We sell vending machines from a catalogue to cinemas, shopping centres and leisure parks. Their operators ask for an unattended kiosk that makes and serves soft serve ice cream, and we have none to offer.

1. Volume is 300 a year. Works cost should stay under 7,000 euros.
2. It serves the operators' own paper cup: 160 ml, 74 mm over the rim, 70 mm under it, 56 mm at the base, 55 mm high, nesting at 6 mm. A filled cup weighs up to 0.3 kg. From payment to cup takes 60 s at most.
3. Customers choose from three sauces and three dry toppings on a 32 inch upright touchscreen, and can watch the cup being filled.
4. One refill gives at least 180 cups and 12 litres of mix. Mix stays below 5 °C; if it has been warm, sales stop.
5. It takes cards, notes and coins. One key opens it, and nothing at the front may be prised open without that key.
6. It rolls through a doorway 1.0 m wide and 2.0 m high; anything taller is fitted on site. It stands on 1.1 m by 1.05 m under a 2.6 m ceiling, and weighs at most 350 kg filled.
7. It runs indoors at up to 32 °C from one 230 V, 16 A socket, rated 2000 W. Sites have no water supply or drain.
8. A customer's hand can reach the cup and nothing that moves. Whatever closes the serving opening presses with no more than 75 N, and takes a 250 N push when shut.
9. Parts that touch mix come apart by hand, without tools, for washing.
10. It must meet EN 60335-2-75 and the food contact rules.

We have a general metal and assembly shop: sheet work, machining, welding, coating and wiring. Regular suppliers do castings, mouldings, extrusions, rubber, springs, plating, circuit boards and refrigeration parts.

**Design reasoning**

**What the brief fixes**

The doorway limits the cabinet's depth, since it rolls through sideways. With no drain, every spill needs a container inside. At 300 a year, cut and bent sheet beats press tools.

I take 3 bar in the freezing cylinder and 16 bar in its refrigerant jacket. Hoop stress is 0.3 × 90 / (2 × 3) = 4.5 MPa in the barrel and 1.6 × 112 / (2 × 2) = 45 MPa in the jacket. For the casters I let three of four carry 350 kg: 117 kg each, so I buy 120 kg ones.

**Bringing the cup to the food**

A complete freezer stands on the cabinet floor. In front of it a corridor 165 mm deep holds every station: hatch, cup dropper, nozzle, sauces, toppings. The cup travels 550 mm across and 350 mm up.

| Choice | Taken | Rejected, and why |
|---|---|---|
| Cup transport | two straight axes | Turntable: stations 550 mm apart and an 86 mm seat need a 636 mm disc; the cabinet would grow to about 1.38 m deep |
| Cup hold | passive cone, 82 mm mouth | Gripper: another motor and moving cable, against the cost aim |
| Cup store | four tubes on a turret | One stack of 180 is 55 + 179 × 6 = 1129 mm high; about 830 mm is free above the shelf |
| Hatch | shutter sinks 200 mm | Rising shutter: only 93 mm lies between opening and screen |
| Condenser | air-cooled | Water-cooled: no supply or drain |

**Freezing and drawing**

The barrel is 90 mm in bore. Two helical rods move the product forward and three floating acetal blades scrape the wall. A 750 W motor on a 7.5:1 worm reducer gives about 187 rpm and 32 N m (750 W / 19.6 rad/s × 0.84). The shaft plugs into its coupling by two flats, so the beater pulls out forward.

The bell seal is 14 mm long free and 11 mm fitted. With 0.5 mm of beater float it is still squeezed by 2.5 mm. A leak passes into a drained chamber, away from the reducer.

The acetal head is held by four M8 studs and hand knobs. At 3 bar on 102 mm it pushes with 2.45 kN, or 613 N a stud. A magnet in the head closes a switch, without which neither beater nor main compressor runs.

The hopper holds about 14.9 litres up to the top of its air tube. A gear pump feeds mix and air to the barrel. Foam of 20 mm, thinned to 10 mm over the cooling coil, and a bare lid let in roughly 30 W at 32 °C, which a separate 0.25 hp compressor removes.

**Dropping one cup**

Six cams round the stack each carry a ledge and a knife. As the ledge runs out, the knife holds the second rim and a wedge pushes the lowest cup off. At 1,800 cams a year this shape earns the design's one mould.

**Serving without reaching in**

The cup seat rises through the booth floor and leaves 7 mm all round. Step pulses for lift and traverse pass through the hatch's "shut" sensor, so both axes stand still while it is open. A soft edge reverses the shutter at 10 N; its motor, held to 0.09 N m, should stall at about 35 N. Side guides back the 4 mm aluminium: 250 N across 154 mm gives 36 MPa on a 100 mm strip.

**Force needed and force available**

| Axis | Needs | Has |
|---|---|---|
| Traverse | 3 kg to 250 mm/s in 0.1 s: 7.5 N, plus friction | 85 N, belt |
| Lift | 0.9 kg: 9 N | 80 N, 8 mm lead screw |
| Hatch | 0.7 kg: 7 N | 17 N, with the motor held to 0.09 N m; brake 2π × 0.4 / 0.008 = 314 N |
| Draw valve | 3 bar on the 25/22 mm step: 33 N, plus seal drag | 300 N |
| Turret | two 15 N detents at 45 mm: 1.8 N m, plus friction | 3 N m, 6 N m at peak |
| Mix pump | 3.05 cm³ a turn at 1 bar: 0.05 N m | 0.4 N m |
| Cup release, augers, agitator | to be tested | 1 N m each |
| Sauce pumps | to be tested | 0.4 N m each |

The cup stands 100 mm beside its column and 97 mm behind it. With all 0.9 kg taken there, that makes two moments of 0.9 N m. Together they put 900 / 2,667 + 900 / 667 = 1.7 MPa into the 40 × 10 mm aluminium bar, and under 3 MPa at its screw holes. Profile rails guide both axes.

**Pieces and processes**

| Family | Material | Process, and what it asks |
|---|---|---|
| Cabinet posts, rails, beams | S235 tube | saw, drill where needed, weld, powder coat |
| Cabinet and door sheets | DC01, 1.5 to 3 mm | laser, bend or roll, weld, powder coat; flat blanks |
| Freezer frame, hopper, funnel | 304 | laser, bend, weld, passivate |
| Barrel, shafts, pump body | 304 | saw, turn, mill; the barrel is honed after welding |
| Head, piston, topping block, gears | acetal | mill, turn, hob; play for heat |
| Cup cams | acetal | injection moulding; draft |
| Carrier's beam, column, slide | aluminium | saw, drill, mill |
| Shutter | aluminium 5052-H32 | laser, countersink, coat |
| Window, turret plates and tubes, canisters | acrylic | laser or saw; some ends turned |
| Refrigerant lines | copper | bend, braze |

Compressors, condenser, reducer, motors, rails, actuator, screen and payment units are bought.

**Locking the front**

The payment door's handle draws its middle in and moves a bar whose two hooks drop 14 mm behind keepers near head and foot. From the front, the main door's latch is reached only through the open payment door, so one key serves both.

**Cables and hoses**

Carriage leads run in a chain beside the beam; door looms hang in loops at the hinges. The booth drains by a closed hose into a 5 litre can, the beater seal into a lift-out trough.

**Assembly and service**

The cabinet is welded and coated, then takes casters, electrical box, carrier, dropper, cup turret, auger motors and sauce pumps. The tested freezer slides in from the rear. The topping block with its canisters goes in from the front. Doors equipped on the bench follow, then rear panel and sign. For washing, the head slides forward off its studs, beater and pump parts lift out, and the topping block comes away with its canisters.

**Check against the brief**

- Cost: not costed; a parts list priced for 300 a year must show the 7,000 euros before release. Die-free sheet, the passive cup seat, steppers without encoders and a single mould serve it.
- Cup and 0.3 kg: met; the seat's 57 mm floor takes the 56 mm base, and the lift has 80 N.
- 60 s: to be tested; motion takes about 22 s.
- Sauces, toppings, screen, view: met; three of each, 32 inch, and a window in front of the nozzle. The toppings fall some 70 mm beside that window, so they are seen only at an angle.
- 180 cups: met, 4 × 55 = 220. 12 litres: met by volume; the level probe's tip ends 35 mm above the floor, so a refill gives 14.9 − 35 × 0.075 = 12.3. A tip at 68 mm would run dry with about 5 left, and give some 9.8. Priming at 35 mm is to be tested.
- Below 5 °C, and at 32 °C ambient: to be tested. Mix that has been over 5 °C blocks sales at once, as a wait of two hours would sell it warm; so refills have to go in cold.
- Payment and one key: met. Resistance to prising: to be tested; the main door's free edge has one latch, 975 mm above its foot, and needs hooks like the payment door's if it springs.
- Doorway: met; 921 mm deep over card reader and rear screws, 1890 mm high without sign.
- Standing room: met; 990 × 921 mm, about 2.34 m with sign.
- Mass: met; 280 kg plus some 20 kg of filling.
- Socket: met; 11.3 A with beater and main compressor running. 2000 W: to be tested; main compressor, beater and fan alone are rated 1710 W, and the beater's 750 W is shaft power, so firm product could take the total past 2000 W. The current relay therefore stops the main compressor once the beater draws 2000 − 900 − 60 − 393 = 647 W (24 V supply, taken as 88% efficient: 14.4 × 24 / 0.88 = 393 W); the relay's setting in amperes and the firmness reached are to be tested. The hopper's compressor, 186 W or more, isn't in that sum: it must stand still meanwhile, or the relay act at 647 − 186 = 461 W or less.
- Reach: met in service, but for the shutter itself. If power fails while serving, the lift sinks and leaves a 100 mm hole in the booth floor, with nothing driven behind it. That sinking under a hand stays open: the lift needs a power-off brake like the hatch's. When power returns, lift and traverse still wait for the shutter to shut, and an arm in the hole keeps it open. Closing force: to be tested; the motor's full 0.16 N m would give 126 N without friction. So it has a small driver of its own, for 0.1 to 1 A, set to 0.5 × 0.09 / 0.16 = 0.28 A. That holds it to 0.09 N m: 2π × 0.09 / 0.008 = 71 N at worst, some 35 N if the screw loses half of that. 250 N push: met, 36 MPa, or 72 MPa at the upper edge, where half that strip bends, against a yield of about 160 MPa.
- Tool-free washing: missed at the agitator, whose lip seal lies under the 9 mm hole in the hopper's floor and comes out only with the motor unscrewed; it must be redrawn to lift out from above. Head, beater and pump come apart by hand; the star nozzle too is held by two M4 thumb screws, where socket screws would need a key. They stand on a diagonal, 23 mm from the nozzle's axis, so their 16 mm heads leave 23 − 8 − 11 = 4 mm beside the ice cream. The heads are the flat kind, 3.5 mm high, and stay 8.5 mm above the rim of a cup raised to 12 mm under the nozzle.
- EN 60335-2-75 and food contact: to be tested.

Trade-offs I accept:

- There is no pasteuriser or wash-water tank, so staff wash by hand and drain into a bucket.
- Whoever refills the kiosk can also reach the cash.
- Lost steps show only at the next homing. The hatch must therefore stay shut until the booth's sensor sees the cup.
- Some control board plugs of equal pin count can still be swapped; trial sales must find that. Those of the hatch's sensors and soft edge guard hands, so each has a shape of its own that fits no other socket.
R404A is no trade-off in the EU: at a GWP of 3,922 it has been barred from new commercial freezers since 2020. Both circuits must be laid out for a permitted refrigerant, such as R290, before release.

design.py (build123d, millimetres) builds the pieces and their assembly, and ends with product, the parts list, where each made piece names the folder of its shop programs. Its other words: bodies: what moves as one, the first standing still; joins: how the copies of a body hold; joints: a tree, each at 0 in the pose drawn; stops: copies that meet at the end of a range; loops: pins that close a linkage; couples: gears, screws, belts and cables; followers: pushed along until they touch; cables: drawn only; order: each copy with the way it comes from, and how far; show: about six seconds of the product at work; along: threaded on before the wire is fixed; yearly: how many are made in a year; spec: the ratings, loads, sizes and flows of such a product; drives: what moves each axis; tools: tool points with their payload; unit: two parts of one bought reducer or screw. Part 1 of 8:

FILE: design.py
"""Soft serve vending kiosk: cabinet, doors, freezer, cup carrier, dispensers and electrics."""
import math
from functools import cache

from build123d import *


def grid(us, vs):
    return [(u, v) for u in us for v in vs]


def both(size, middle=0):
    """Two places, size apart."""
    return [middle - size / 2, middle + size / 2]


def row(count, pitch, middle=0):
    return [middle + (k - (count - 1) / 2) * pitch for k in range(count)]


def polar(radius, angle, centre=(0, 0)):
    return (centre[0] + radius * math.cos(math.radians(angle)), centre[1] + radius * math.sin(math.radians(angle)))


def moved(points, du, dv):
    return [(u + du, v + dv) for u, v in points]


# Stock and standards
SKIN, SHEET, PLATE = 1.5, 2, 3  # sheet thicknesses
CLEAR = {3: 3.4, 4: 4.5, 5: 5.5, 6: 6.6, 8: 9}  # ISO 273 clearance holes
CLINCH_HOLE = {3: 4.2, 4: 5.4, 5: 6.4, 6: 8.7}  # for self-clinching nuts
RIVET_NUT_D, RIVET_NUT_L = 7, 11  # flush blind rivet nut, M5
PITCH = {3: 0.5, 4: 0.7, 5: 0.8, 6: 1, 8: 1.25, 12: 1.75}  # ISO 261 coarse threads
SUNK_HEAD = 2.24  # ISO 10642: head across, in diameters
STUD_FOOT, STUD_FLANGE = 1, 6.5  # flange of an M5 weld stud, ISO 13918 PT
SENSOR_L, SENSOR_W, SENSOR_H, SENSOR_SEAT, SENSOR_EYE, EYE_D = 24, 12, 7, 5, 12, 8  # flat proximity switch, and a window for it
WASHER_T = 1  # ISO 7089 M5
NEMA17_SIDE, NEMA17_BOLTS, NEMA17_PILOT = 42, 31, 22  # NEMA 17 face
NEMA23_SIDE, NEMA23_BOLTS, NEMA23_PILOT = 57, 47.14, 38.1  # NEMA 23 face
LEAD, SCREW_D, NUT_BODY, NUT_FLANGE, NUT_FLANGE_H, NUT_BOLTS = 8, 8, 10.2, 22, 3.5, 16  # Tr8 x 8 flange nut
GEARMOTOR_D, GEARMOTOR_L, GEARMOTOR_EARS, GEARMOTOR_PILOT = 36, 62, 47, 14  # flange gearmotor
D_SHAFT, D_FLAT, D_LENGTH = 8, 3, 22  # its shaft: diameter, flat from the axis, length
HUB_D, HUB_PLAY = 16, 0.1  # a hub that slips over that shaft
MODULE, BACKLASH, PINION_TEETH, PINION_W = 1.5, 0.2, 18, 12
PINION_PLAY = 0.05  # a side: the acetal pinion slips over its shaft, in cold mix too

# Cabinet
WIDTH, DEPTH, HEIGHT = 982, 905, 1890
HALF = WIDTH / 2
WALL = HALF - SKIN  # inside of the side walls
CAB_FRONT, CAB_LOW, CAB_TOP, CAB_R = 58, 130, 1832, 40
FRAME_BACK, REAR_FRAME_Y = CAB_FRONT + SHEET, DEPTH - SKIN - SHEET
SEAM_X = HALF - CAB_R - 10  # roof and floor are butt welded to the walls here
FLOOR = CAB_LOW + PLATE
OPENING_Z, MAIN_OPENING, PAY_OPENING, OPENING_R = (165, 1790), (-454, 190), (302, 476), 15
SPOON_NOTCH_X, SPOON_NOTCH_Z = -467, (1012, 1252)  # room for the spoon box
POST, POST_Z = 20, (CAB_LOW + CAB_R, CAB_TOP - CAB_R)
POSTS = [(248, FRAME_BACK + POST / 2), (POST / 2 - WALL, 425), (WALL - POST / 2, 372)]
REAR_RIM = 32
REAR_SCREWS = grid(both(WIDTH - REAR_RIM), row(4, 520, (CAB_LOW + CAB_TOP) / 2)) + grid(both(320), [CAB_TOP - REAR_RIM / 2])
VENT_FIELD, VENTS_AT, UPPER_FIELD, UPPER_VENTS_AT = grid(row(3, 84), row(24, 12)), grid([30], [292, 760]), grid(row(8, 84), row(4, 15)), (0, 1750)
AIR_INLET_AT = (30, 640)
AIR_INLET = moved(grid(row(3, 84), row(10, 16)), *AIR_INLET_AT)
VENT_L, VENT_W = 72, 8
MESH_RIM, MESH_T, MESH_WIRE, MESH_DRAWN = 10, 1.5, 0.4, 25.4  # insect mesh over the vents
DUCT_SEAL_W = 16
GLAND_AT = (380, 790)  # in the floor
REAR_SWITCH, REAR_MAGNET_DROP = (400, CAB_TOP - REAR_RIM + 6), 24
REAR_SWITCH_STUDS = grid(both(16, REAR_SWITCH[0]), REAR_SWITCH[1:])
SERVICE_X, PANEL_HOLE = 155, 22.3  # IEC 60947-5-1 panel holes, just inside the main door
KEY_AT, STOP_AT = grid([SERVICE_X], both(60, 1200))
CASTER_X, CASTER_Y, CASTER_H, WHEEL_D, TRAIL, CASTER_STEM = 415, (105, 862), 100, 75, 14, 12
CASTERS = grid(both(2 * CASTER_X), CASTER_Y)
SWIVELS = [180 * (y == CASTER_Y[1]) for _, y in CASTERS]
WHEELS = [polar(TRAIL, swivel, at) for at, swivel in zip(CASTERS, SWIVELS)]
CASTER_RAIL_W, CASTER_NUT_D, FLOOR_BEAM, FLOOR_BEAM_X = 50, 16, CAB_LOW - CASTER_H, (-215, 275)
FLOOR_BEAM_L = CASTER_Y[1] - CASTER_Y[0] - CASTER_RAIL_W

# Sign
SIGN_Y, SIGN_CORE, SIGN_LOW, SIGN_BOARD = 66, 25, 1882, 2133
SIGN_BACK = SIGN_Y + SIGN_CORE + 2 * PLATE
SCALLOP_R, SCALLOP_PITCH, SCALLOP_TOP = 45, 91, 2174
SIGN_FEET, SIGN_BRACKET_T, SIGN_BRACKET_W, SIGN_FOOT_L = both(600), 5, 80, 260
SIGN_LUG_W, SIGN_LUG_TOP, SIGN_SINK_D, SIGN_SINK, SIGN_LAMP_Z = 76, SIGN_LOW + 136, 13, 6, SIGN_LOW + 170
SIGN_SCREWS, SIGN_STUDS = grid(both(44), [SIGN_LOW + 18, SIGN_LUG_TOP - 18]), grid([0], both(210, SIGN_BACK + 135))
SIGN_HOLE, ROOF_HOLE, ROOF_HOLE_D = (0, SIGN_LOW + 55), (0, SIGN_BACK + 40), 12  # the lamp's lead

# Main door
DOOR_X, DOOR_Z, DOOR_R, DOOR_T = (-495, 255), (75, HEIGHT), 90, 50
DOOR_MID = (sum(DOOR_X) / 2, sum(DOOR_Z) / 2)
DOOR_W, DOOR_H = DOOR_X[1] - DOOR_X[0], DOOR_Z[1] - DOOR_Z[0]
DOOR_RIM, DOOR_DRAINS = 26, both(300, DOOR_MID[0])  # the return flange
SEAL_INSET, SEAL_FOOT, SEAL_LIP = 2, 10, 1.2  # the doors' lip seals, 10 high and drawn as bent to 8
TONGUE_W, TONGUE_T, TONGUE_FLAT, TONGUE_RAMP = 20, 5, 6, 2.5  # both door cams; their ramps draw a door in
LED_INSET, LED_W, LED_T = 5, 11, 5
LED_LEAD = (DOOR_X[0] + LED_INSET + LED_W / 2, 1550)
HINGE_X, HINGE_Y, HINGE_LEAF, HINGE_KNUCKLE = -HALF, (DOOR_T + CAB_FRONT) / 2, 50, CAB_FRONT - DOOR_T
HINGE_Z, HINGE_REACH = row(3, 660, 945), 13
HINGE_HOLES = both(26, HINGE_LEAF / 2)
HINGE_DOOR_SCREWS = [(HINGE_X + HINGE_REACH, z + dz) for z in HINGE_Z for dz in HINGE_HOLES]
HINGE_FRAME_SCREWS = [(HINGE_X + HINGE_REACH, z - dz) for z in HINGE_Z for dz in HINGE_HOLES]
LATCH_X, LATCH_Z, LATCH_EARS = 215, 1050, 40
LATCH_SCREWS = grid([LATCH_X], both(LATCH_EARS, LATCH_Z))
DOOR_SWITCHES, MAGNET_DROP = grid([140, 440], [OPENING_Z[1] + 6]), 14
DOOR_SWITCH_STUDS = [(x + dx, z) for x, z in DOOR_SWITCHES for dx in both(16)]
DOOR_OPEN, STAY_Z, STAY_T, STAY_W, STAY_SHOULDER, STAY_BLOCK, STAY_SLOT = 130, 1776, 4, 24, 5, 30, 11.4
STAY_PINS = grid([HINGE_X + 150, HINGE_X + 310], [FRAME_BACK + STAY_BLOCK / 2])  # on the door, and under the roof
STAY_REACH = math.dist(STAY_PINS[1], polar(math.dist(STAY_PINS[0], (HINGE_X, HINGE_Y)),
                                          math.degrees(math.atan2(STAY_PINS[0][1] - HINGE_Y, STAY_PINS[0][0] - HINGE_X)) - DOOR_OPEN, (HINGE_X, HINGE_Y)))
SCREEN_AT, SCREEN_W, SCREEN_H, SCREEN_BACK, SCREEN_PROUD = (-125, 1368), 429, 761, 40, 2
ACTIVE_W, ACTIVE_H = 393, 698  # 32 inch panel
SCREEN_FIXINGS = row(2, 300)
SCREEN_SCREWS = moved(grid(SCREEN_FIXINGS, both(SCREEN_H - 32)), *SCREEN_AT)
SCREEN_STUDS = moved(grid(SCREEN_FIXINGS, both(SCREEN_H + 36)), *SCREEN_AT)
SCOOP = [(-160, 638, 28), (-224, 644, 34), (-225, 702, 30), (-213, 720, 12), (-238, 788, 110), (-170, 900, 150), (-35, 947, 170), (82, 886, 130), (102, 818, 4),
         (158, 822, 42), (164, 740, 44), (100, 726, 40), (60, 750, 22), (26, 702, 40), (-10, 702, 24), (-32, 722, 5), (-48, 672, 40), (-96, 662, 30), (-124, 694, 6)]
CONE_LEFT = [(-157, 620, 3), (-17, 472, 3), (60, 702, 3), (14, 672, 50), (-24, 684, 6), (-46, 650, 40), (-94, 638, 40), (-124, 659, 6)]
CONE_RIGHT = [(86, 714), (4, 452), (130, 310), (132, 714)]
PANE = [(-241, 605), (-185, 605), (115, 278), (190, 278), (190, 954), (-241, 954)]
PANE_STUDS = [(-220, 935), (170, 935), (170, 690), (170, 300), (-36, 462), (-220, 622)]
WINDOWS, WINDOW_R = (SCOOP, CONE_LEFT, CONE_RIGHT), 3
GASKET_T, PANE_T, PANE_R, PANE_HOLE = 2, 4, 10, 7  # the holes let the pane grow in the sun
SPOON_AT, SPOON_W, SPOON_H = (-415, 1131), 86, 100
SPOON_PIVOT = SPOON_H / 2 + 14
SPOON_BOX_W, SPOON_BOX_Z, SPOON_BOX_DEPTH = 97, (-90, 92), 105
SPOON_BOX_STUDS = grid(both(60), [SPOON_BOX_Z[0] - 13, SPOON_BOX_Z[1] + 13])
SPOON_HINGE_STUDS = grid(both(36), [SPOON_PIVOT + 12])

# Cup hatch: a shutter that sinks on two rods
HATCH_X, HATCH_Z, HATCH_TOP_W, HATCH_LOW_W = -348, (703, 894), 153, 118
HATCH_TRAVEL, HATCH_Y, HATCH_RODS, ROD_D = 200, 28, 110, 8
SHUTTER_W, SHUTTER_Y, SHUTTER_T = 162, 2, 4
SHUTTER_TOP, SHUTTER_R, SAFETY_EDGE_H = HATCH_Z[1] + 1, 5, 7
HATCH_SLIDE_W, HATCH_SLIDE_H, HATCH_SLIDE_D, HATCH_BUFFER = 140, 40, 36, 8
HATCH_HEAD = HATCH_Z[0] - 11  # underside of the upper bracket
HATCH_FOOT = HATCH_HEAD - HATCH_SLIDE_H - HATCH_TRAVEL - HATCH_BUFFER  # top of the lower bracket
HATCH_BRACKETS = (HATCH_HEAD, HATCH_FOOT - PLATE)
HATCH_EARS, HATCH_EAR_W, HATCH_STUD_DROP, HATCH_MOTOR_L = 186, 20, 14, 70
HATCH_STUDS = grid(both(HATCH_EARS, HATCH_X), [z - HATCH_STUD_DROP for z in HATCH_BRACKETS])
HATCH_ROD_AT, HATCH_SENSOR_AT = grid(both(HATCH_RODS), [HATCH_Y]), (28, HATCH_Y + 12)
SHUTTER_SCREWS = grid(both(70), [-HATCH_SLIDE_H / 2])
GUIDE_Z, GUIDE_T, GUIDE_LIP, GUIDE_PLAY = (HATCH_HEAD + 4, HATCH_Z[1] + 16), 9, 4, 0.5
GUIDE_BEVEL = 45  # leads the rising shutter in behind the lips
GUIDE_STUDS = grid(both(HATCH_EARS, HATCH_X), row(3, 80, sum(GUIDE_Z) / 2))
TUNNEL_W, TUNNEL_H, TUNNEL_Y = 164, 194, (SKIN + GUIDE_T, CAB_FRONT - 2)  # from the shutter to the booth
BOOTH_X, BOOTH_Y, BOOTH_Z, TAKEN_AT = HATCH_X + TUNNEL_W / 2, 222, (708, 900), (HATCH_X - SENSOR_EYE, 750)
BOOTH_HOLE, BOOTH_LIP = 100, 14
DRAIN_AT, DRAIN_D, DRAIN_BORE, DRAIN_L, DRAIN_HOSE = (-440, 205), 14, 10, 27, 18  # the booth's drain, beyond the end of the cup's way
WASTE_AT, WASTE_SIZE, WASTE_NECK = (-305, 340), (150, 190, 230), (0, -55)  # 5 litres
DOOR_STUDS = moved(SPOON_HINGE_STUDS + SPOON_BOX_STUDS, *SPOON_AT) + HATCH_STUDS

# Payment door
PAY_X, PAY_Z, PAY_R, PAY_FACE, DOOR_GAP = (260, 495), (93, 1870), 80, 15, 5
PAY_IN, PAY_MID, PAY_RIB_X = PAY_FACE + SKIN, sum(PAY_X) / 2, 286
PAY_PIVOT, PAY_HINGE_Z, PAY_HINGE_HOLES = (266, 22), row(3, 660, DOOR_MID[1]), [-34, 14]
PAY_HINGE_SCREWS = [(PAY_PIVOT[0], z + dz) for z in PAY_HINGE_Z for dz in PAY_HINGE_HOLES]
PAY_LEAF_H, PAY_LEAF_PLAY, PAY_PIN_HEAD, PAY_PIN_HEAD_H = 22, 0.5, 9, 2  # the pins' heads keep the door from being lifted off
PAY_OPEN = 75  # the hinges' stop keeps the card reader out of the main door's sweep
NOTE_Z, READER_Z, COIN_Z, RETURN_Z = 1302, 1207, 839, 299
CHANGER_Z, CASH_BOX_Z, CASH_BOX_H, CASH_BOX_LIFT = 560, 172, 64, 9
CASH_BOX_PINS, PIN_NECK, PIN_HEAD, KEYHOLE_D = grid(both(90), [CASH_BOX_H - 12]), 5, 9, 10
CASH_BOX_RANGE = [0, CASH_BOX_LIFT + (KEYHOLE_D - PIN_NECK) / 2]
COIN_SLOT, COIN_SLOT_AT = (28, 3), (36, 20)
COIN_BODY, COIN_WAY_X, COIN_WAY_Y, CASH_WAY_Y = (-34, 54, -8, 28), both(48), (10, 38), (48, 77)  # the inlet behind the door, and the coins' way down
LOCK_X, LOCK_Z, LOCK_SPINDLE = 452, 1050, 1075
LOCK_BAR_W, LOCK_BAR_T, KEEPER_L, KEEPER_TOPS = 25, 5, 34, (272, 1732)
HOOK_X, HOOK_BAR_W, HOOK_W, HOOK_GRIP, HOOK_LIFT, HOOK_PLAY = LOCK_X + 16, 24, 13, 14, 20, 0.4  # the bar that locks the door's head and foot
HOOK_ROOM = 2  # on the lock's side the cabinet's opening is wider than the door's, for the hooks' swing
HOOK_POST, HOOK_SHOULDER, HOOK_SHOULDER_D, LOCK_PIN = (15, 30), 4, 7, 6
HOOK_Y, HOOK_POST_X, YOKE_Y = PAY_IN + HOOK_POST[1] / 2, HOOK_X + (PLATE + HOOK_SHOULDER) / 2, FRAME_BACK + LOCK_BAR_T + TONGUE_T + 0.5
HOOK_GUIDES = grid([HOOK_Y], [KEEPER_TOPS[0] - 3, LOCK_SPINDLE + 55, KEEPER_TOPS[1] - 3])
NOTE_SNOUT, READER_SIZE, COIN_SIZE, LOCK_SIZE = (92, 30), (76, 94), (124, 78), (29, 114)
READER_SCREEN, READER_SCREEN_AT, LEVER_HUB = (44, 58), (2, 2), (-42, -11)
RETURN_MOUTH = [(-44, 38, 3), (-44, -30, 20), (0, -41, 110), (44, -30, 20), (44, 38, 3), (0, 29, 150)]
NOTE_STUDS, RETURN_STUDS = grid(both(120), [0, 90]), grid(both(116), [0])
CHANGER_STUDS = grid(both(114), both(376))
READER_STUDS, COIN_STUDS, LOCK_STUDS = grid([0], both(66)), [(-46, 14), (44, -22)], grid([0], both(100))
PAY_STUDS = [p for points, z in ((NOTE_STUDS, NOTE_Z), (RETURN_STUDS, RETURN_Z), (CHANGER_STUDS, CHANGER_Z)) for p in moved(points, PAY_MID, z)]
PAY_HOLES = moved(READER_STUDS, PAY_MID, READER_Z) + moved(COIN_STUDS, PAY_MID, COIN_Z) + moved(LOCK_STUDS, LOCK_X, LOCK_Z)

# Freezer; its origin is the cylinder's axis on the face that the head seals against
FREEZER = (30, 227, 575)
FZ_HALF, FZ_DEPTH, FZ_TOP, FZ_LIP, FZ_SIDE_T = 199, 665, 360, 25, 1
FZ_LOW = FLOOR - FREEZER[2]
FZ_BASE = FZ_LOW + PLATE
FZ_FEET = grid(both(426), [60, 480])
FZ_SIDE_SCREWS = grid([13, FZ_DEPTH - 15], row(3, 355, (FZ_BASE + FZ_TOP - SHEET) / 2))
FZ_CABLE_HOLE, FZ_FRONT_HOLE, FZ_BULKHEAD_HOLE = (-140, 563), (-85, 235), (-160, 100)
FZ_CABLE_D, FZ_FRONT_D, FZ_BULKHEAD_D = 64, 30, 50  # for grommets
BARREL_BORE, BARREL_D, BARREL_PLATE, BARREL_END, BULKHEAD_Y, BULKHEAD_LOW = 90, 96, 8, 322, 360, -80  # 2 litres
BARREL_FRONT, BARREL_SCREWS, COLD_GAP, BAND_T = (150, 156, 16), grid(both(124), both(136)), 3, 13  # cold parts stand off the sheet on spacers, under a foam band
CAP_HUB, CAP_NECK, CAP_CHAMBER, CAP_BORE, CAP_SPIGOT, CAP_L = 52, 48, 36, 22, 2, BULKHEAD_Y - BARREL_END
SEAL_D, SEAL_FREE, SEAL_W, SEAL_PRESS, END_FLOAT = 36, 14, 11, 0.7, 0.5  # the bell seal is squeezed by 3, and by 2.5 with the beater right forward
WEEP_Y, WEEP_THREAD, WEEP_TAIL_L, WEEP_HOSE, WEEP_OUT = 341, 12, 23, 12, (6, -380)
DRIVE_D, DRIVE_COLLAR, DRIVE_SOCKET, DRIVE_FLATS, DRIVE_Y = 20, 24, 9, 14, (297, 376, 398)
DRIVE_L, DRIVE_COLLAR_L, DRIVE_FLATS_L = DRIVE_Y[2] - DRIVE_Y[0], BARREL_END - DRIVE_Y[0] - SEAL_W, DRIVE_Y[2] - DRIVE_Y[1] + 1
JACKET_D, JACKET_Y, PORT_D, PORT_BORE, PORT_L = 116, (25, 262), 14, 9.6, 25
PORT_Y, CAPILLARY_Y, BARREL_PROBE_Y = JACKET_Y[0] + 15, JACKET_Y[1] - 12, 305
SPIRAL_WIRE, SPIRAL_PITCH, SPIRAL_TURNS, SPIRAL_Y = 7.5, 24, 8, 50
SPIRAL_R = (BARREL_D + SPIRAL_WIRE) / 2 + 0.05
SPINE_D, NOSE, SPIDER_FLATS, SPIDER_T, SPIDER_PITCH, SPIDER_FIRST, SPIDER_TURN = 16, 15, 64, 8, 88, 25, 60
BEATER_ROD, BLADE_T, BLADE_FLOAT, BLADE_OVER = 8, 5, 1, 3
BLADE_PINS, BLADE_PIN_L, BLADE_SOCKET, BLADE_FLATS = (5, 6), 14, 5, (120, 240)  # front and rear: unequal, so that a blade goes on one way only
BLADE_HOLES, BLADE_HOLES_AT = [pin + 0.5 for pin in BLADE_PINS], grid([0], [SPIDER_T / 2, SPIDER_PITCH + SPIDER_T / 2])
BEATER_HELIX_R, BEATER_PITCH, BEATER_ROD_L = (SPIDER_FLATS + BEATER_ROD) / 2 + 0.05, SPIDER_PITCH * 360 / SPIDER_TURN, 3 * SPIDER_PITCH + SPIDER_T - 4
WORM_AT, WORM_RATIO = (50, BULKHEAD_Y + SHEET + 89), 7.5  # size 050 worm reducer
REDUCER_D, REDUCER_FLANGE, RECESS_D, RECESS_DEEP, REDUCER_BOLTS = 160, 10, 110, 5, [polar(65, a) for a in range(45, 360, 90)]  # its output flange FC
QUILL_D, QUILL_BORE, QUILL_Y = 40, 25, both(92, WORM_AT[1])  # its hollow shaft, 25 H8
KEY_W, KEY_H, KEY_L, KEY_SEAT, KEY_Z = 8, 7, 56, 4, 76  # DIN 6885 A
COUPLING_Y, REGISTER_L, REGISTER_PLAY, END_WASHER_T = DRIVE_Y[1] - 8, 5, 0.04, 3
COUPLING_HEAD, COUPLING_L, COUPLING_SLOT = QUILL_Y[0] - COUPLING_Y, QUILL_Y[1] - COUPLING_Y - 1, (DRIVE_FLATS + 0.1, DRIVE_Y[2] - COUPLING_Y)
HEAD_W, HEAD_H, HEAD_R, HEAD_T, BOSS_W, BOSS_FRONT, NOZZLE_Y = 140, 116, 14, 28, 52, -88, -62
HEAD_STUDS = grid(both(108), both(58))
HEAD_MAGNET_AT, HEAD_MAGNET_D, HEAD_MAGNET_H = (-55, 45), 12, 6
HEAD_MAGNET_SEAT, HEAD_SWITCH_AT = HEAD_MAGNET_D - 0.08, (HEAD_MAGNET_AT[0] - SENSOR_EYE, HEAD_MAGNET_AT[1])
PISTON_D, PISTON_TOP, PISTON_PIN, VALVE_LIFT, PUSH_ROD_D = 25, 80, 69, 25, 14
SEAT_D, SEAT_TOP, SEAT_CONE, PISTON_NOSE = 22, -47.5, 3.1, -43  # the lower ring leaves its seat before it passes the port
SEAT_RELIEF = SEAT_D / 2 + SEAT_CONE * math.tan(math.radians(30))
PISTON_RINGS = [(SEAT_D, -52), (PISTON_D, 10)]  # bore and height
PISTON_PLAY, PISTON_GROOVE, PISTON_FORK, PISTON_FORK_L = 0.05, 3.15, PUSH_ROD_D + 0.5, 20
HEAD_SEAL, HEAD_PORT, HEAD_PORT_Z, STAR_SCREWS = (96, 3), 18, -35, [(-19, NOZZLE_Y - 13), (19, NOZZLE_Y + 13)]  # on a diagonal, so that the thumb screws' heads clear the ice cream
PUSH_ROD_BACK, PUSH_ROD_Z = -41, (148, 255)
PUSH_ROD_SCREWS, PUSH_ROD_FEET = grid([0], [175, 228]), grid(both(52), [PUSH_ROD_Z[0] - 14, PUSH_ROD_Z[1] + 14])
HOOD_W, HOOD_FRONT, HOOD_Z, DISPLAY_SIZE, DISPLAY_Z = 250, -100, (128, 287), (154, 120), 195
HOOD_SCREWS, DISPLAY_STUDS = grid(both(HOOD_W + 24), [150, 262]), grid(both(136), [0])
HOPPER_W, HOPPER_Y, HOPPER_Z, HOPPER_R = 300, (35, 295), (150, FZ_TOP + 10), 40  # 16 litres
HOPPER_IN = HOPPER_Z[0] + SKIN
AGITATOR_AT, PROBE_AT, BOSS_T, BOSS_SEAL_W, BOSS_WEEP = (90, 222), (-70, 200), 6, 4, 7
PADDLE_HUB_L, PROBE_TIP, FOAM_T, SLEEVE_T = 13, 35, 20, 9  # the level probe's tip, above the hopper's floor, leaves 12.3 litres to sell
PUMP_AT, PUMP_FLOOR, PUMP_STUDS = (-60, 183), 5, grid(both(78), [0])  # its shafts lie under the lowest level of the mix
PUMP_GEARS, PUMP_PLAY, PUMP_TIP_PLAY, PUMP_JET = both(MODULE * PINION_TEETH), 0.05, 0.15, 3  # the gears run free in wash water at 60 C
PUMP_PILOT, PUMP_PILOT_L, PUMP_RECESS, PUMP_SHAFT_HOLE, PUMP_STUD_HOLE, PUMP_STUD_SINK = 24, 2.5, 2.8, D_SHAFT + 0.5, 6, STUD_FLANGE + 1.5
PUMP_L, PUMP_W, PUMP_T, PUMP_CHAMBER = 96, 46, PUMP_FLOOR + PINION_W + 2 * PUMP_PLAY, MODULE * (PINION_TEETH + 2) + 2 * PUMP_TIP_PLAY
PUMP_PORT_Z, PUMP_COVER_T, AIR_VALVE_AT, IDLER_PIN = 9.5, 5, (0, -5), 8
PUMP_SEAL, PUMP_GROOVE, PUMP_GROOVE_DEEP = (63.5, 36.5), 2.5, 1.6  # for a 2 mm cord
MIX_D, MIX_BORE, MIX_SPIGOT, OUTLET_L, ELBOW_GRIP, TEE_L, CHECK_L = 8, 6, 6, 26, 14, 16, 24  # mix tubes
AIR_TUBE, AIR_ELBOW, AIR_GRIP = (4, 3, 164), 9, 10
FEED_Y, OUTLET_TOP = HOPPER_Y[1] - SKIN - PUMP_PORT_Z, PUMP_AT[1] + PUMP_W / 2 - MIX_SPIGOT + OUTLET_L
TEE_Z = OUTLET_TOP + CHECK_L + 2 + ELBOW_GRIP
FEED_D, FEED_BORE, FEED_LOW, COIL_PITCH = 14, 9, BARREL_BORE / 2, 55  # the feed pipe ends flush in the hopper's floor, and drains it
FEED_L, FEED_SEAT, FEED_SEAT_L, FEED_LEAD = HOPPER_IN - FEED_LOW, 10, 16, 2  # its bored seat for the plug, with a lead-in for the O-ring
BUNG_IN, BUNG_OUT, BUNG_BORE, BUNG_RING, BUNG_GROOVE, BUNG_RING_Z = 14, 29, 5, (7, 1.5), (7.5, 2), -8
BUNG_HEAD_D, BUNG_HEAD_H, BUNG_FLATS, BUNG_LUG, BUNG_NECK, BUNG_STUDS = 17, 12, 13, 1.8, (12.5, 2.5), grid(both(23), [0])  # its bayonet
COMPRESSORS = {"main": (-88, 160, 220, 235), "hopper": (88, 135, 190, 165)}  # x, width, length, height
COMPRESSOR_Y, COMPRESSOR_FOOT, SUCTION_Y, DISCHARGE_Y = 170, 17, 155, 210
PIPE_D, PIPE_WALL, PIPE_R, PIPE_X, SOCKET_X = 9.52, 0.8, 20, 183, (127, 135)  # 3/8 inch copper
WRAP_OFF, WRAP_LOW, WRAP_RISE, WRAP_SIDES = PIPE_D / 2 + 0.1, 215, 6.5, 18  # the coil round the hopper's wall, and its rise along each side
COIL_ELBOW, ELBOW_SOCKET = (-HOPPER_W / 2 - WRAP_OFF, SUCTION_Y - 2 * COIL_PITCH, HOPPER_Z[0] - PIPE_D / 2), (6, 14)
ACCUMULATOR_X, ACCUMULATOR_D, ACCUMULATOR_Z, ACCUMULATOR_SOCKET, ACCUMULATOR_FOOT = -125, 50, (-80, 50), 12, 16
RISER_Z, LOOP_Y, LOOP_Z, DISCHARGE_LOW = 112, 325, -110, -340
CONDENSER_Y, CONDENSER_H, CONDENSER_W, FAN_Z = (609, 674), 310, 320, -282
CONDENSER_FEET, FAN_SCREWS = grid(both(300), [596]), grid(both(240), both(240))
CONDENSER_INLET, DRIER_AT, PRESSOSTAT_AT = (634, FZ_BASE + CONDENSER_H + 18), grid(both(352), [FZ_BASE + 50]), (-80, 634)
SAUCE_X, SAUCE_NOZZLE_Z, SAUCE_NOZZLE = 108, -25, (5, 3.4, 40)
SAUCE_NOZZLES = [polar(9, a, (0, NOZZLE_Y)) for a in (90, 210, 330)]
SAUCE_BRACKET_SCREWS = grid(both(22), [22])
LAMP_AT, LAMP_SCREWS, CUP_SENSOR_AT = (-165, 40), grid([0], both(200)), (-178, -172)
FZ_FRONT_NUTS = HOOD_SCREWS + moved(SAUCE_BRACKET_SCREWS, SAUCE_X, SAUCE_NOZZLE_Z) + moved(LAMP_SCREWS, *LAMP_AT)

# Cup carrier, parked under the dropper
CUP_X, CUP_Y, CUP_LOW = -200, FREEZER[1] + NOZZLE_Y, 357
CUP_RIM, CUP_TOP_D, CUP_BASE_D, CUP_H, CUP_NEST = 74, 70, 56, 55, 6
TRAVERSE, LIFT = 550, 350
TRAVERSE_RANGE = [HATCH_X - CUP_X, HATCH_X - CUP_X + TRAVERSE]
COLUMN_X, BLOCK_OFFSET = CUP_X - 100, 48
BEAM_X, BEAM_Y, BEAM, BEAM_WALL, BEAM_MITRE = (-480, 205), 96, 60, 6, 22.5
BEAM_TOP = FLOOR + BEAM
BEAM_SCREWS = grid(row(3, 255, -125), [103])
FLOOR_NUTS = moved(FZ_FEET, *FREEZER[:2]) + BEAM_SCREWS
RAIL_Y, RAIL_L, RAIL_BLOCK_L, RAIL_H, RAIL_BOLTS = 82, 610, 61, 28, 26  # HGR15 rail and HGH15CA block
RAIL_X = COLUMN_X + BLOCK_OFFSET + sum(TRAVERSE_RANGE) / 2
RAIL_HOLES, BUFFER_D = row(10, 60), 15
BUFFERS = grid(both(TRAVERSE + RAIL_BLOCK_L + BUFFER_D, RAIL_X), [RAIL_Y])
BELT_Y, BELT_Z, BELT_W, BELT_T, BELT_TOOTH, PULLEY_D, PULLEY_TEETH, BELT_PITCH = 112, BEAM_TOP + 11, 9, 1.2, 1.2, 18.34, 20, 3  # HTD 3M, 2.4 over back and teeth
IDLER_X, TRAVERSE_MOTOR_X, HOME_SWITCH_AT = -462, 236, (-432, BELT_Y)
MOTOR_PLATE_SCREWS = grid([174, 196], [BELT_Y])
CARRIAGE_Z, CARRIAGE_T = BEAM_TOP + RAIL_H, 8
COLUMN_Y, COLUMN_W, COLUMN_T, COLUMN_LOW = 63, 40, 10, CARRIAGE_Z + CARRIAGE_T
COLUMN_BACK = COLUMN_Y + COLUMN_T
COLUMN_SCREWS, BLOCK_SCREWS = grid(row(3, 13), [COLUMN_Y + COLUMN_T / 2]), grid(both(RAIL_BOLTS, BLOCK_OFFSET), both(RAIL_BOLTS, RAIL_Y))
CHAIN_Y, CHAIN_W, CHAIN_H, CHAIN_END_L, CHAIN_ON_CARRIAGE = 139, 16, 12, 25, 39  # cable chain, 10 wide inside, radius 38
CHAIN_ON_FLOOR, CHAIN_SCREWS = COLUMN_X + CHAIN_ON_CARRIAGE + sum(TRAVERSE_RANGE) / 2, grid(both(12, -CHAIN_END_L / 2), [0])
ANCHOR_BACK, ANCHOR_BAR, ANCHOR_L, ANCHOR_H, ANCHOR_FOOT, HEEL = BELT_Y + PULLEY_D / 2, 12, 48, 24, (20, 4), BELT_T - 0.2  # on both heels the clamp squeezes the belt's back by 0.2
ANCHOR_T, BELT_MID, BELT_SEAT = ANCHOR_BAR - HEEL, BELT_Z + BELT_W / 2, BELT_W + 2.4
TOOTH_GROOVES, TOOTH_GROOVE_W, TOOTH_GROOVE_DEEP = row(ANCHOR_L // BELT_PITCH, BELT_PITCH, BLOCK_OFFSET), 2, BELT_TOOTH + 0.1  # for HTD 3M teeth
ANCHOR_SCREWS, CLAMP_SCREWS = grid(both(24, BLOCK_OFFSET), [ANCHOR_BACK - ANCHOR_T / 2]), grid(both(12, BLOCK_OFFSET), both(16, BELT_MID))
LIFT_Y, LIFT_MOTOR_L, SHELF_T, PAD_H, SLIDE_H, SLIDE_W = 103, 48, 10, 3, 45, 42
LIFT_MOTOR_Z = COLUMN_LOW + 2 + LIFT_MOTOR_L
SLIDE_LOW = LIFT_MOTOR_Z + SHELF_T + PAD_H
LIFT_HEAD = SLIDE_LOW + SLIDE_H + LIFT + PAD_H  # underside of the top block
LIFT_RAIL_L, LIFT_RAIL_H, LIFT_BOLTS, LIFT_THREAD_L = 400, 13, 20, 3.5  # MGN12 rail and MGN12H block
LIFT_RAIL_Z = SLIDE_LOW + (SLIDE_H + LIFT) / 2
LIFT_RAIL_SCREWS = grid([0], row(8, 50, LIFT_RAIL_Z + 12.5))
SLIDE_Y, SLIDE_POCKET, SLIDE_SEAT = (COLUMN_BACK + LIFT_RAIL_H, 120), 7, 27
SHELF_SCREWS, LIFT_PAD_AT, LIFT_SWITCH_AT, LIFT_BEARING, LIFT_BEARING_HOLE = both(14), (0, 119.5), (96, SHELF_T / 2), 16, 13.5
LIFT_SEAT = LIFT_BEARING + 0.03  # for retaining compound
MOTOR_SHELF_W = SLIDE_W + 2
DISH_D, DISH_H, DISH_FLOOR, DISH_MOUTH, DISH_SCREWS = 86, 35, 5, 82, grid([0], both(72))
HOLDER_Z, HOLDER_T, HOLDER_SCREWS = CUP_LOW - DISH_FLOOR, 4, grid(both(16, LIFT_Y), [SLIDE_H / 2])
TROUGH_X, TROUGH_Y, TROUGH_H = (-410, 250), (150, 218), 40

# Cup magazine and dropper
DROP, CUP_SHELF_Z, CUP_SHELF_Y, CUP_SHELF_END = (CUP_X, CUP_Y), 1000, (FRAME_BACK, 415), -105
TUBE_D, TUBE_WALL, TUBE_L, GUIDE_LOW, STACK = 80, 2, 400, 780, 55
TURRET_R, TURRET_PLATE_D, ACRYLIC_T, TURRET_PLATES = 113, 318, 5, (6, 370)
TURRET = polar(TURRET_R, 135, DROP)
TURRET_TUBES, TURRET_SCREWS = [polar(TURRET_R, a) for a in (45, 135, 225, 315)], [polar(16, a) for a in (60, 180, 300)]
RING_TEETH, DROPPER_Z, RELEASE_ANGLE = 66, 963, 90  # DROPPER_Z: the top of the dropper's plate
CAM_R, CAM_ANGLES = MODULE * (RING_TEETH + PINION_TEETH) / 2, range(0, 360, 60)
CAM_POSTS, CAM_DRUM = [polar(CAM_R, a) for a in CAM_ANGLES], CAM_R - CUP_RIM / 2 - 0.5
POST_L, TEETH_Z, CAM_LEDGE, CAM_FLOAT = CUP_SHELF_Z - PLATE - DROPPER_Z, (4, 14), 21.5, 0.2
CAM_FLOOR, CAM_WALL, CAM_REACH = TEETH_Z[1] + 1.2, 2.4, CAM_DRUM + 2.3
KNIFE_RISE, KNIFE_X, LEDGE_X, WEDGE_X, CAM_DRAFT = CUP_NEST - 0.7, -19, -10, (-10, 25), 0.6  # along the cam, from the side that faces the cups at rest
JOURNAL_D, JOURNAL_L = TUBE_D - 1, ACRYLIC_T + TEETH_Z[1]  # the guide tube's top is turned true
TUBE_PLAY, CEMENT_PLAY = 0.8, 0.4  # round stock tube: a loose seat, and a hole that is cut to suit each batch and filled with cement
TUBE_BORE, GUIDE_L, RING_HUB, RING_BORE, POST_D, POST_BORE = TUBE_D - 2 * TUBE_WALL, DROPPER_Z + TEETH_Z[1] - GUIDE_LOW, TUBE_D + 8, JOURNAL_D + 0.3, 8, 5.4
ENTRY_D, ENTRY_T, ENTRY_HOLE, ENTRY_MOUTH, ENTRY_BORE, ENTRY_SCREWS = 110, 6, 89, 85, CUP_RIM + 1.5, [polar(51, a) for a in (30, 150, 270)]
CAM_TOP = POST_L - ENTRY_T - 0.7
DETENT_HOLES, DETENT_HOLE, DETENT_BALL, DETENT_TOP, DETENT_STROKE = [polar(45, a) for a in range(45, 360, 90)], 4, 5, TURRET_PLATES[0] - 0.4, 1.4
DETENTS, DETENT_Z = DETENT_HOLES[::2], TURRET_PLATES[0] - math.sqrt(DETENT_BALL ** 2 - DETENT_HOLE ** 2) / 2
TURRET_FLANGE, TURRET_PILOT, TURRET_HUB_Z, TURRET_SET_SCREW = 44, 20, (1, 21), 15
TURRET_MAGNET, TURRET_MAGNET_R = 4, TURRET_PLATE_D / 2 - 2.5
TURRET_STUDS, TURRET_MAGNETS = [polar(GEARMOTOR_EARS / 2, a, TURRET) for a in (45, 225)], [polar(TURRET_MAGNET_R, a) for a in range(0, 360, 90)]
TURRET_SENSOR_AT = polar(180, 180, TURRET)

# Toppings
TOPPING_X, TOPPING_Y, TOPPING_SHELF_Z, TOPPING_W, TOPPING_H = 350, (150, 280), 950, 210, 56
AUGERS, AUGER_BORE, AUGER_WIRE, AUGER_PITCH, AUGER_TURNS = row(3, 70), 25, 4, 14, 7.5
AUGER_PLATE_Y, AUGER_PLATE_T = TOPPING_Y[1] + 4, 4  # an open gap parts the motors from the food
AUGER_BEARING, AUGER_WALL, AUGER_PLAY, AUGER_COLLAR, AUGER_NOSE = 22, 16, 0.4, 3, 12
CANISTER_Y, CANISTER_D, CANISTER_L, CANISTER_SEAT, OUTLET_Y = 238, 60, 260, 12, 167
CANISTER_CORD, CANISTER_GROOVE, CANISTER_RING_Z = 2.5, (CANISTER_D + 4, 3.3), TOPPING_H - 5
RING_LEAD_ANGLE, CANISTER_LEAD, CANISTER_EDGE_R, CANISTER_BLEND_R = 15, 3.5, 0.3, 3  # lead-in for an O-ring, ISO 3601-2
CANISTER_TIP_D = CANISTER_D - 2 * CANISTER_LEAD * math.tan(math.radians(RING_LEAD_ANGLE))
AUGER_R, CANISTER_BORE, THROAT_D, THROAT_Z, OUTLET_D = (HUB_D + AUGER_WIRE) / 2 + 0.05, CANISTER_D - 2 * TUBE_WALL, 36, TOPPING_H / 2 + 4, 22
TOPPING_KNOBS, TOPPING_END_SCREWS, TOPPING_PIN, TOPPING_PIN_L, AUGER_EARS = grid(both(190), [190]), grid(both(70), [TOPPING_H / 2]), 6, 24, 45
TOPPING_KNOB_HOLE, TOPPING_PIN_HOLE, TOPPING_PIN_SEAT = 6.5, TOPPING_PIN + 0.3, TOPPING_PIN - 0.03
FUNNEL_Y, FUNNEL_TOP_W, FUNNEL_LOW_W, FUNNEL_LOW, FUNNEL_STUDS = (147, 185), 186, 32, 600, grid(both(70), [199])
SPOUT_W, SPOUT_L = 40, 85
FUNNEL_MOUTH = CUP_X + TRAVERSE_RANGE[1] - TOPPING_X

# Sauces
SAUCE_RACK_X, SAUCE_RACK_Z, SAUCE_Y, SAUCE_PUMP_Z, SAUCE_PUMP_EARS = 385, 650, row(3, 80, 510), 605, 64
SAUCE_NUTS = [(y + dy, SAUCE_PUMP_Z) for y in SAUCE_Y for dy in both(SAUCE_PUMP_EARS)]
BOTTLE_X, BOTTLE_D, BOTTLE_H, BOTTLE_HOLDER_Z = 440, 72, 200, 750

# Electrical box
BOX_W, BOX_Z, BOX_Y, BOX_LIP, COVER_T = 520, (1270, 1690), (752, 862), 20, 1
BOX_IN, BOX_MID = BOX_Y[1] - SHEET, sum(BOX_Z) / 2
BOX_RAIL, BOX_RAIL_Z = 30, both(370, BOX_MID)
BOX_SCREWS, COVER_SCREWS = grid(both(BOX_W - 36), BOX_RAIL_Z), grid(both(BOX_W + BOX_LIP), both(320, BOX_MID))
COVER_VENTS = grid(row(4, 84, 30), row(4, 15, 1340) + row(4, 15, 1630))
GROMMET_D, GROMMET_Y, LOWER_GATES, UPPER_GATE = 58, 790, (-205, FREEZER[0] + FZ_CABLE_HOLE[0], 205), 60
DIN_AT, DIN_L, DIN_W, DIN_DEEP, DIN_END = (-66, 1605), 260, 35, 7.5, 12  # EN 60715 top-hat rail
MODULE_H, MODULE_W, MODULE_NOSE, MODULE_SHOULDER, TERMINAL_SEAT = 85, 36, 45, 50, 46  # DIN 43880
CONTROL_D, CONTROL_SEAT, CONTROL_ROWS, CONTROL_PITCH = 4, 62, 34, 8  # the small terminals of coils and signal contacts, in a module's nose
TERMINALS_X, CONTACTOR_X, RELAY_X, DOOR_RELAY_X, FUSES_AT = -165, [*row(3, 38, -81), 15], -14, 44, (1, 1475)  # mains on the left, 24 V on the right

DOOR_COIL_X, DOOR_POLE_X = both(CONTROL_PITCH, DOOR_RELAY_X)  # the door relay's coil and its second pole
BREAKER_AT, BREAKER_RAIL_L, SPACER_L = (-220, DIN_AT[1]), 50, 45  # raised, so that its toggle stands through the cover
SUPPLY_AT, SUPPLY_SIZE, SUPPLY_BOLTS = (-135, 1475), (215, 115, 30), (150, 50)
COMPUTER_AT, COMPUTER_SIZE, COMPUTER_BOLTS = (160, 1605), (150, 110, 45), (166, 70)
DRIVER_AT, DRIVER_SIZE, DRIVER_BOLTS = grid(row(3, 135), [1360]), (100, 75, 34), 112
DIN_SCREWS, SPACERS, FUSE_RAIL_SCREWS = (grid(both(length - 2 * DIN_END, x), [z]) for length, (x, z) in ((DIN_L, DIN_AT), (BREAKER_RAIL_L, BREAKER_AT), (BREAKER_RAIL_L, FUSES_AT)))
SUPPLY_SCREWS, COMPUTER_SCREWS = (moved(grid(both(w), both(h)), *at) for (w, h), at in ((SUPPLY_BOLTS, SUPPLY_AT), (COMPUTER_BOLTS, COMPUTER_AT)))
DRIVER_SCREWS = [(x + dx, z) for x, z in DRIVER_AT for dx in both(DRIVER_BOLTS)]
BOX_NUTS, PLUG_AT = DIN_SCREWS + SPACERS + FUSE_RAIL_SCREWS + COMPUTER_SCREWS + DRIVER_SCREWS, (290, 880, 18.5)
BOX_EARTH, DECK_EARTH, ROOF_EARTH = (-235, 1370), (-80, 630), (140, 720)
PANEL_EARTH, DOOR_EARTH, PAY_EARTH = (300, 210), (-420, 1500), (340, 1620)
CLIP_REACH, CLIP_D, ROOF_RUN_Y = 32, 52, 260
SIDE_RUN, TOP_RUN = WALL - CLIP_REACH, CAB_TOP - SKIN - CLIP_REACH

# Control board
BOARD_AT, BOARD_W, BOARD_H, BOARD_T, BOARD_CORNER, STANDOFF, SOCKET_H, SOCKET_PITCH = (130, 1475), 200, 120, 1.6, 3, 10, 7, 2.5
BOARD_HOLES = grid(row(3, 94), row(3, 54))
SOCKET_ROW = row(6, 13.5, -46) + row(6, 13.5, 46)
LOWER_SOCKETS = ["release", "turret", "agitator", "mix pump", "auger 1", "auger 2", "auger 3", "sauce 1", "sauce 2", "sauce 3", "valve", "brake"]
UPPER_SOCKETS = ["coil 2", "coil 1", "coil 3", "head", "traverse home", "lift home", "hatch shut", "hatch open", "cup", "level", "freezer", "computer"]
SOCKETS = {**dict(zip(LOWER_SOCKETS, grid(SOCKET_ROW, [-53]))), **dict(zip(UPPER_SOCKETS, grid(SOCKET_ROW, [53]))),
           **dict(zip(["release home", "turret index", "taken", "firm", "edge", "barrel"], grid(row(6, 13.5, -1.5), [-12]))), "lamp": (0, -33),
           **dict(zip(["step 1", "step 2", "step 3"], grid([82], row(3, 18)))), "logic": (-93, 14), "drives": (-93, -14)}
LANE, WIRING_Y = 9, 770


WAY = {"+X": (1, 0, 0), "-X": (-1, 0, 0), "+Y": (0, 1, 0), "-Y": (0, -1, 0), "+Z": (0, 0, 1), "-Z": (0, 0, -1)}
TURN_TO = {"+X": (0, 90, 0), "-X": (0, -90, 0), "+Y": (-90, 0, 0), "-Y": (90, 0, 0), "+Z": (0, 0, 0), "-Z": (180, 0, 0)}


def across(axis, level):
    """The sketch plane square to an axis. Its coordinates are (y, z) for X, (x, z) for Y and (x, y) for Z."""
    return {"X": Plane.YZ.offset(level), "Y": Plane.XZ.offset(-level), "Z": Plane.XY.offset(level)}[axis]


def ears(place):
    """The two screw seats on a gearmotor's flange."""
    return [place * Pos(x, 0, -3) * Rot(180, 0, 0) for x in both(GEARMOTOR_EARS)]


def on(way, level, points):
    """Places on a sketch plane, with each copy's z pointing that way."""
    return [Pos(across(way[1], level).from_local_coords(p)) * Rot(*TURN_TO[way]) for p in points]


def rect(u0, u1, v0, v1, r=0):
    with BuildSketch() as s:
        with Locations(((u0 + u1) / 2, (v0 + v1) / 2)):
            RectangleRounded(abs(u1 - u0), abs(v1 - v0), r) if r else Rectangle(abs(u1 - u0), abs(v1 - v0))
    return s.sketch


def centred(width, height, r=0, at=(0, 0)):
    return rect(*both(width, at[0]), *both(height, at[1]), r)


def discs(d, centres=((0, 0),)):
    with BuildSketch() as s:
        with Locations(*centres):
            Circle(d / 2)
    return s.sketch


def ring(outside, inside, centres=((0, 0),)):
    with BuildSketch() as s:
        with Locations(*centres):
            Circle(outside / 2)
            Circle(inside / 2, mode=Mode.SUBTRACT)
    return s.sketch


def slots(length, width, centres=((0, 0),), angle=0):
    with BuildSketch() as s:
        with Locations(*centres):
            SlotOverall(length, width, rotation=angle)
    return s.sketch


def hexagon(flats, angle=0):
    with BuildSketch() as s:
        RegularPolygon(flats / 2, 6, major_radius=False, rotation=angle)
    return s.sketch


def outline(corners, r=0):
    """A polygon with rounded corners; a corner's third number is its own radius."""
    if sum(a[0] * b[1] - b[0] * a[1] for a, b in zip(corners, [*corners[1:], corners[0]])) < 0:
        corners = corners[::-1]
    with BuildSketch() as s:
        Polygon(*[c[:2] for c in corners], align=None)
        for u, v, *own in corners:
            if radius := own[0] if own else r:
                fillet(s.vertices().sort_by_distance((u, v, 0))[0], radius)
    return s.sketch


def folded(t, points, r=None):
    """The section of a folded sheet. The points run along one face, the metal lies to their left, r is the inside radius."""
    r = r or t
    ways = [(Vector(b) - Vector(a)).normalized() for a, b in zip(points, points[1:])]
    lefts = [Vector(-w.Y, w.X) for w in ways]
    near, far = [], []
    for k, p in enumerate(points):
        a, b = lefts[max(k - 1, 0)], lefts[min(k, len(lefts) - 1)]
        q = Vector(p) + (a + b) * (t / (1 + a.dot(b)))
        radii = (0, 0) if k in (0, len(ways)) else (r + t, r) if a.cross(b).Z > 0 else (r, r + t)
        near.append((*p, radii[0]))
        far.append((q.X, q.Y, radii[1]))
    return outline(near + far[::-1])


def pad(axis, sketch, start, end, mode=Mode.ADD):
    """Extrudes a sketch along an axis from start to end."""
    extrude(across(axis, min(start, end)) * sketch, abs(end - start), dir=WAY["+" + axis], mode=mode)


def pocket(axis, sketch, start, end):
    pad(axis, sketch, start, end, Mode.SUBTRACT)


def holes(axis, d, centres, start, end):
    pocket(axis, discs(d, centres), start, end)


def turned(profile, places=(Location(),), mode=Mode.ADD):
    """Revolves a profile of (radius, height) about the z axis of each place."""
    section = Plane.XZ * outline(profile)
    for place in places:
        revolve(place * section, Axis.Z.located(place), mode=mode)


def thread_profile(d, depth):
    """A blind thread, with the tap drill's run-out and point."""
    core, end = (d - PITCH[d]) / 2, -depth - 3 * PITCH[d]
    return [(0, 0), (d / 2, 0), (d / 2, -depth), (core, -depth), (core, end), (0, end - 0.6 * core)]


def tapped(way, d, centres, level, depth):
    """Blind threads in the face that looks that way."""
    turned(thread_profile(d, depth), on(way, level, centres), Mode.SUBTRACT)


def countersunk(way, d, centres, level, depth):
    """Clearance holes for ISO 10642 heads in the face that looks that way."""
    head, shank = SUNK_HEAD * d / 2, CLEAR[d] / 2
    turned([(0, 0), (head, 0), (shank, shank - head), (shank, -depth), (0, -depth)], on(way, level, centres), Mode.SUBTRACT)


def flange(a, b, t, height):
    """Bends a flange up (or down, if height is negative) from the edge a to b of a plate that lies on z = 0, to the edge's left."""
    along = (Vector(b) - Vector(a))
    points = [(-1, 0), (2 * t, 0), (2 * t, height)] if height > 0 else [(2 * t, t + height), (2 * t, t), (-1, t)]
    extrude(Plane(Vector(b), x_dir=(along.Y, -along.X, 0), z_dir=-along) * folded(t, points), along.length, dir=-along.normalized())


def gear(teeth, phase=0):
    """Involute teeth of 20 degrees; one points along phase."""
    pitch = MODULE * teeth / 2
    base, root, tip = pitch * math.cos(math.radians(20)), pitch - 1.25 * MODULE, pitch + MODULE
    involute = lambda r: math.degrees(math.tan(math.acos(min(base / r, 1))) - math.acos(min(base / r, 1)))
    half = lambda r: 90 / teeth - math.degrees(BACKLASH / 2 / pitch) + involute(pitch) - involute(r)
    flank = [(root, half(root) + math.degrees(0.18 * MODULE / root))] + [(r, half(r)) for r in (root + 0.3 * MODULE, pitch - 0.45 * MODULE, pitch, pitch + 0.5 * MODULE, tip)]
    tooth = [(r, -a) for r, a in flank] + flank[::-1]
    return outline([polar(r, phase + k * 360 / teeth + a) for k in range(teeth) for r, a in tooth])


def wire(d, path, bore=0):
    """Sweeps a round wire or pipe along a path."""
    sweep(Plane(path @ 0, z_dir=path % 0) * (ring(d, bore) if bore else discs(d)), path, is_frenet=not bore)


def d_section(d, flat):
    """A shaft or bore with one flat, on +u."""
    with BuildSketch() as s:
        Circle(d / 2)
        with Locations((flat + d / 2, 0)):
            Rectangle(d, d, mode=Mode.SUBTRACT)
    return s.sketch


# ---------------------------------------------------------------- Standard parts

@cache
def make_cap_screw(d, length):
    """ISO 4762."""
    head, key = {3: (5.5, 2.5), 4: (7, 3), 5: (8.5, 4), 6: (10, 5), 8: (13, 6)}[d]
    with BuildPart() as p:
        pad("Z", discs(d), -length, 0)
        pad("Z", discs(head), 0, d)
        pocket("Z", hexagon(key), 0.45 * d, d)
    return p.part


@cache
def make_button_screw(d, length):
    """ISO 7380."""
    head, key = {3: (5.7, 2), 4: (7.6, 2.5), 5: (9.5, 3), 6: (10.5, 4)}[d]
    with BuildPart() as p:
        turned([(0, -length), (d / 2, -length), (d / 2, 0), (head / 2, 0), (head / 2, 0.15 * d), (0.45 * d, 0.55 * d), (0, 0.55 * d)])
        pocket("Z", hexagon(key), 0.2 * d, d)
    return p.part


@cache
def make_security_screw(d, length):
    """ISO 7380 with a pin in its socket."""
    with BuildPart() as p:
        add(make_button_screw(d, length))
        pad("Z", discs(d / 4), 0, 0.5 * d)
    return p.part


@cache
def make_flange_screw(length):
    """ISO 7380-2 M5."""
    with BuildPart() as p:
        add(make_button_screw(5, length))
        pad("Z", ring(11.8, 5), 0, 1)
    return p.part


@cache
def make_sunk_screw(d, length):
    """ISO 10642."""
    head = SUNK_HEAD * d / 2
    with BuildPart() as p:
        turned([(0, -length), (d / 2, -length), (d / 2, d / 2 - head), (head, 0), (0, 0)])
        pocket("Z", hexagon({3: 2, 4: 2.5, 5: 3}[d]), -0.4 * d, 0)
    return p.part


@cache
def make_hex_bolt(d, length):
    """ISO 4017."""
    flats, high = {6: (10, 4), 8: (13, 5.3)}[d]
    with BuildPart() as p:
        pad("Z", discs(d), -length, 0)
        pad("Z", hexagon(flats), 0, high)
    return p.part


@cache
def make_set_screw(d, length):
    """ISO 4026."""
    with BuildPart() as p:
        pad("Z", discs(d), -length, 0)
        pocket("Z", hexagon(d / 2), -0.45 * d, 0)
    return p.part


@cache
def make_rivet_nut():
    with BuildPart() as p:
        pad("Z", ring(RIVET_NUT_D, 5), -RIVET_NUT_L, 0)
    return p.part


@cache
def make_clinch_nut(d):
    """Self-clinching; its shank sits in the sheet, under z = 0."""
    body, high = {3: (6.3, 1.5), 4: (7.9, 2), 5: (8.7, 2), 6: (11, 4)}[d]
    with BuildPart() as p:
        pad("Z", discs(body), 0, high)
        pad("Z", discs(CLINCH_HOLE[d]), -0.9, 0)
        holes("Z", d, [(0, 0)], -0.9, high)
    return p.part
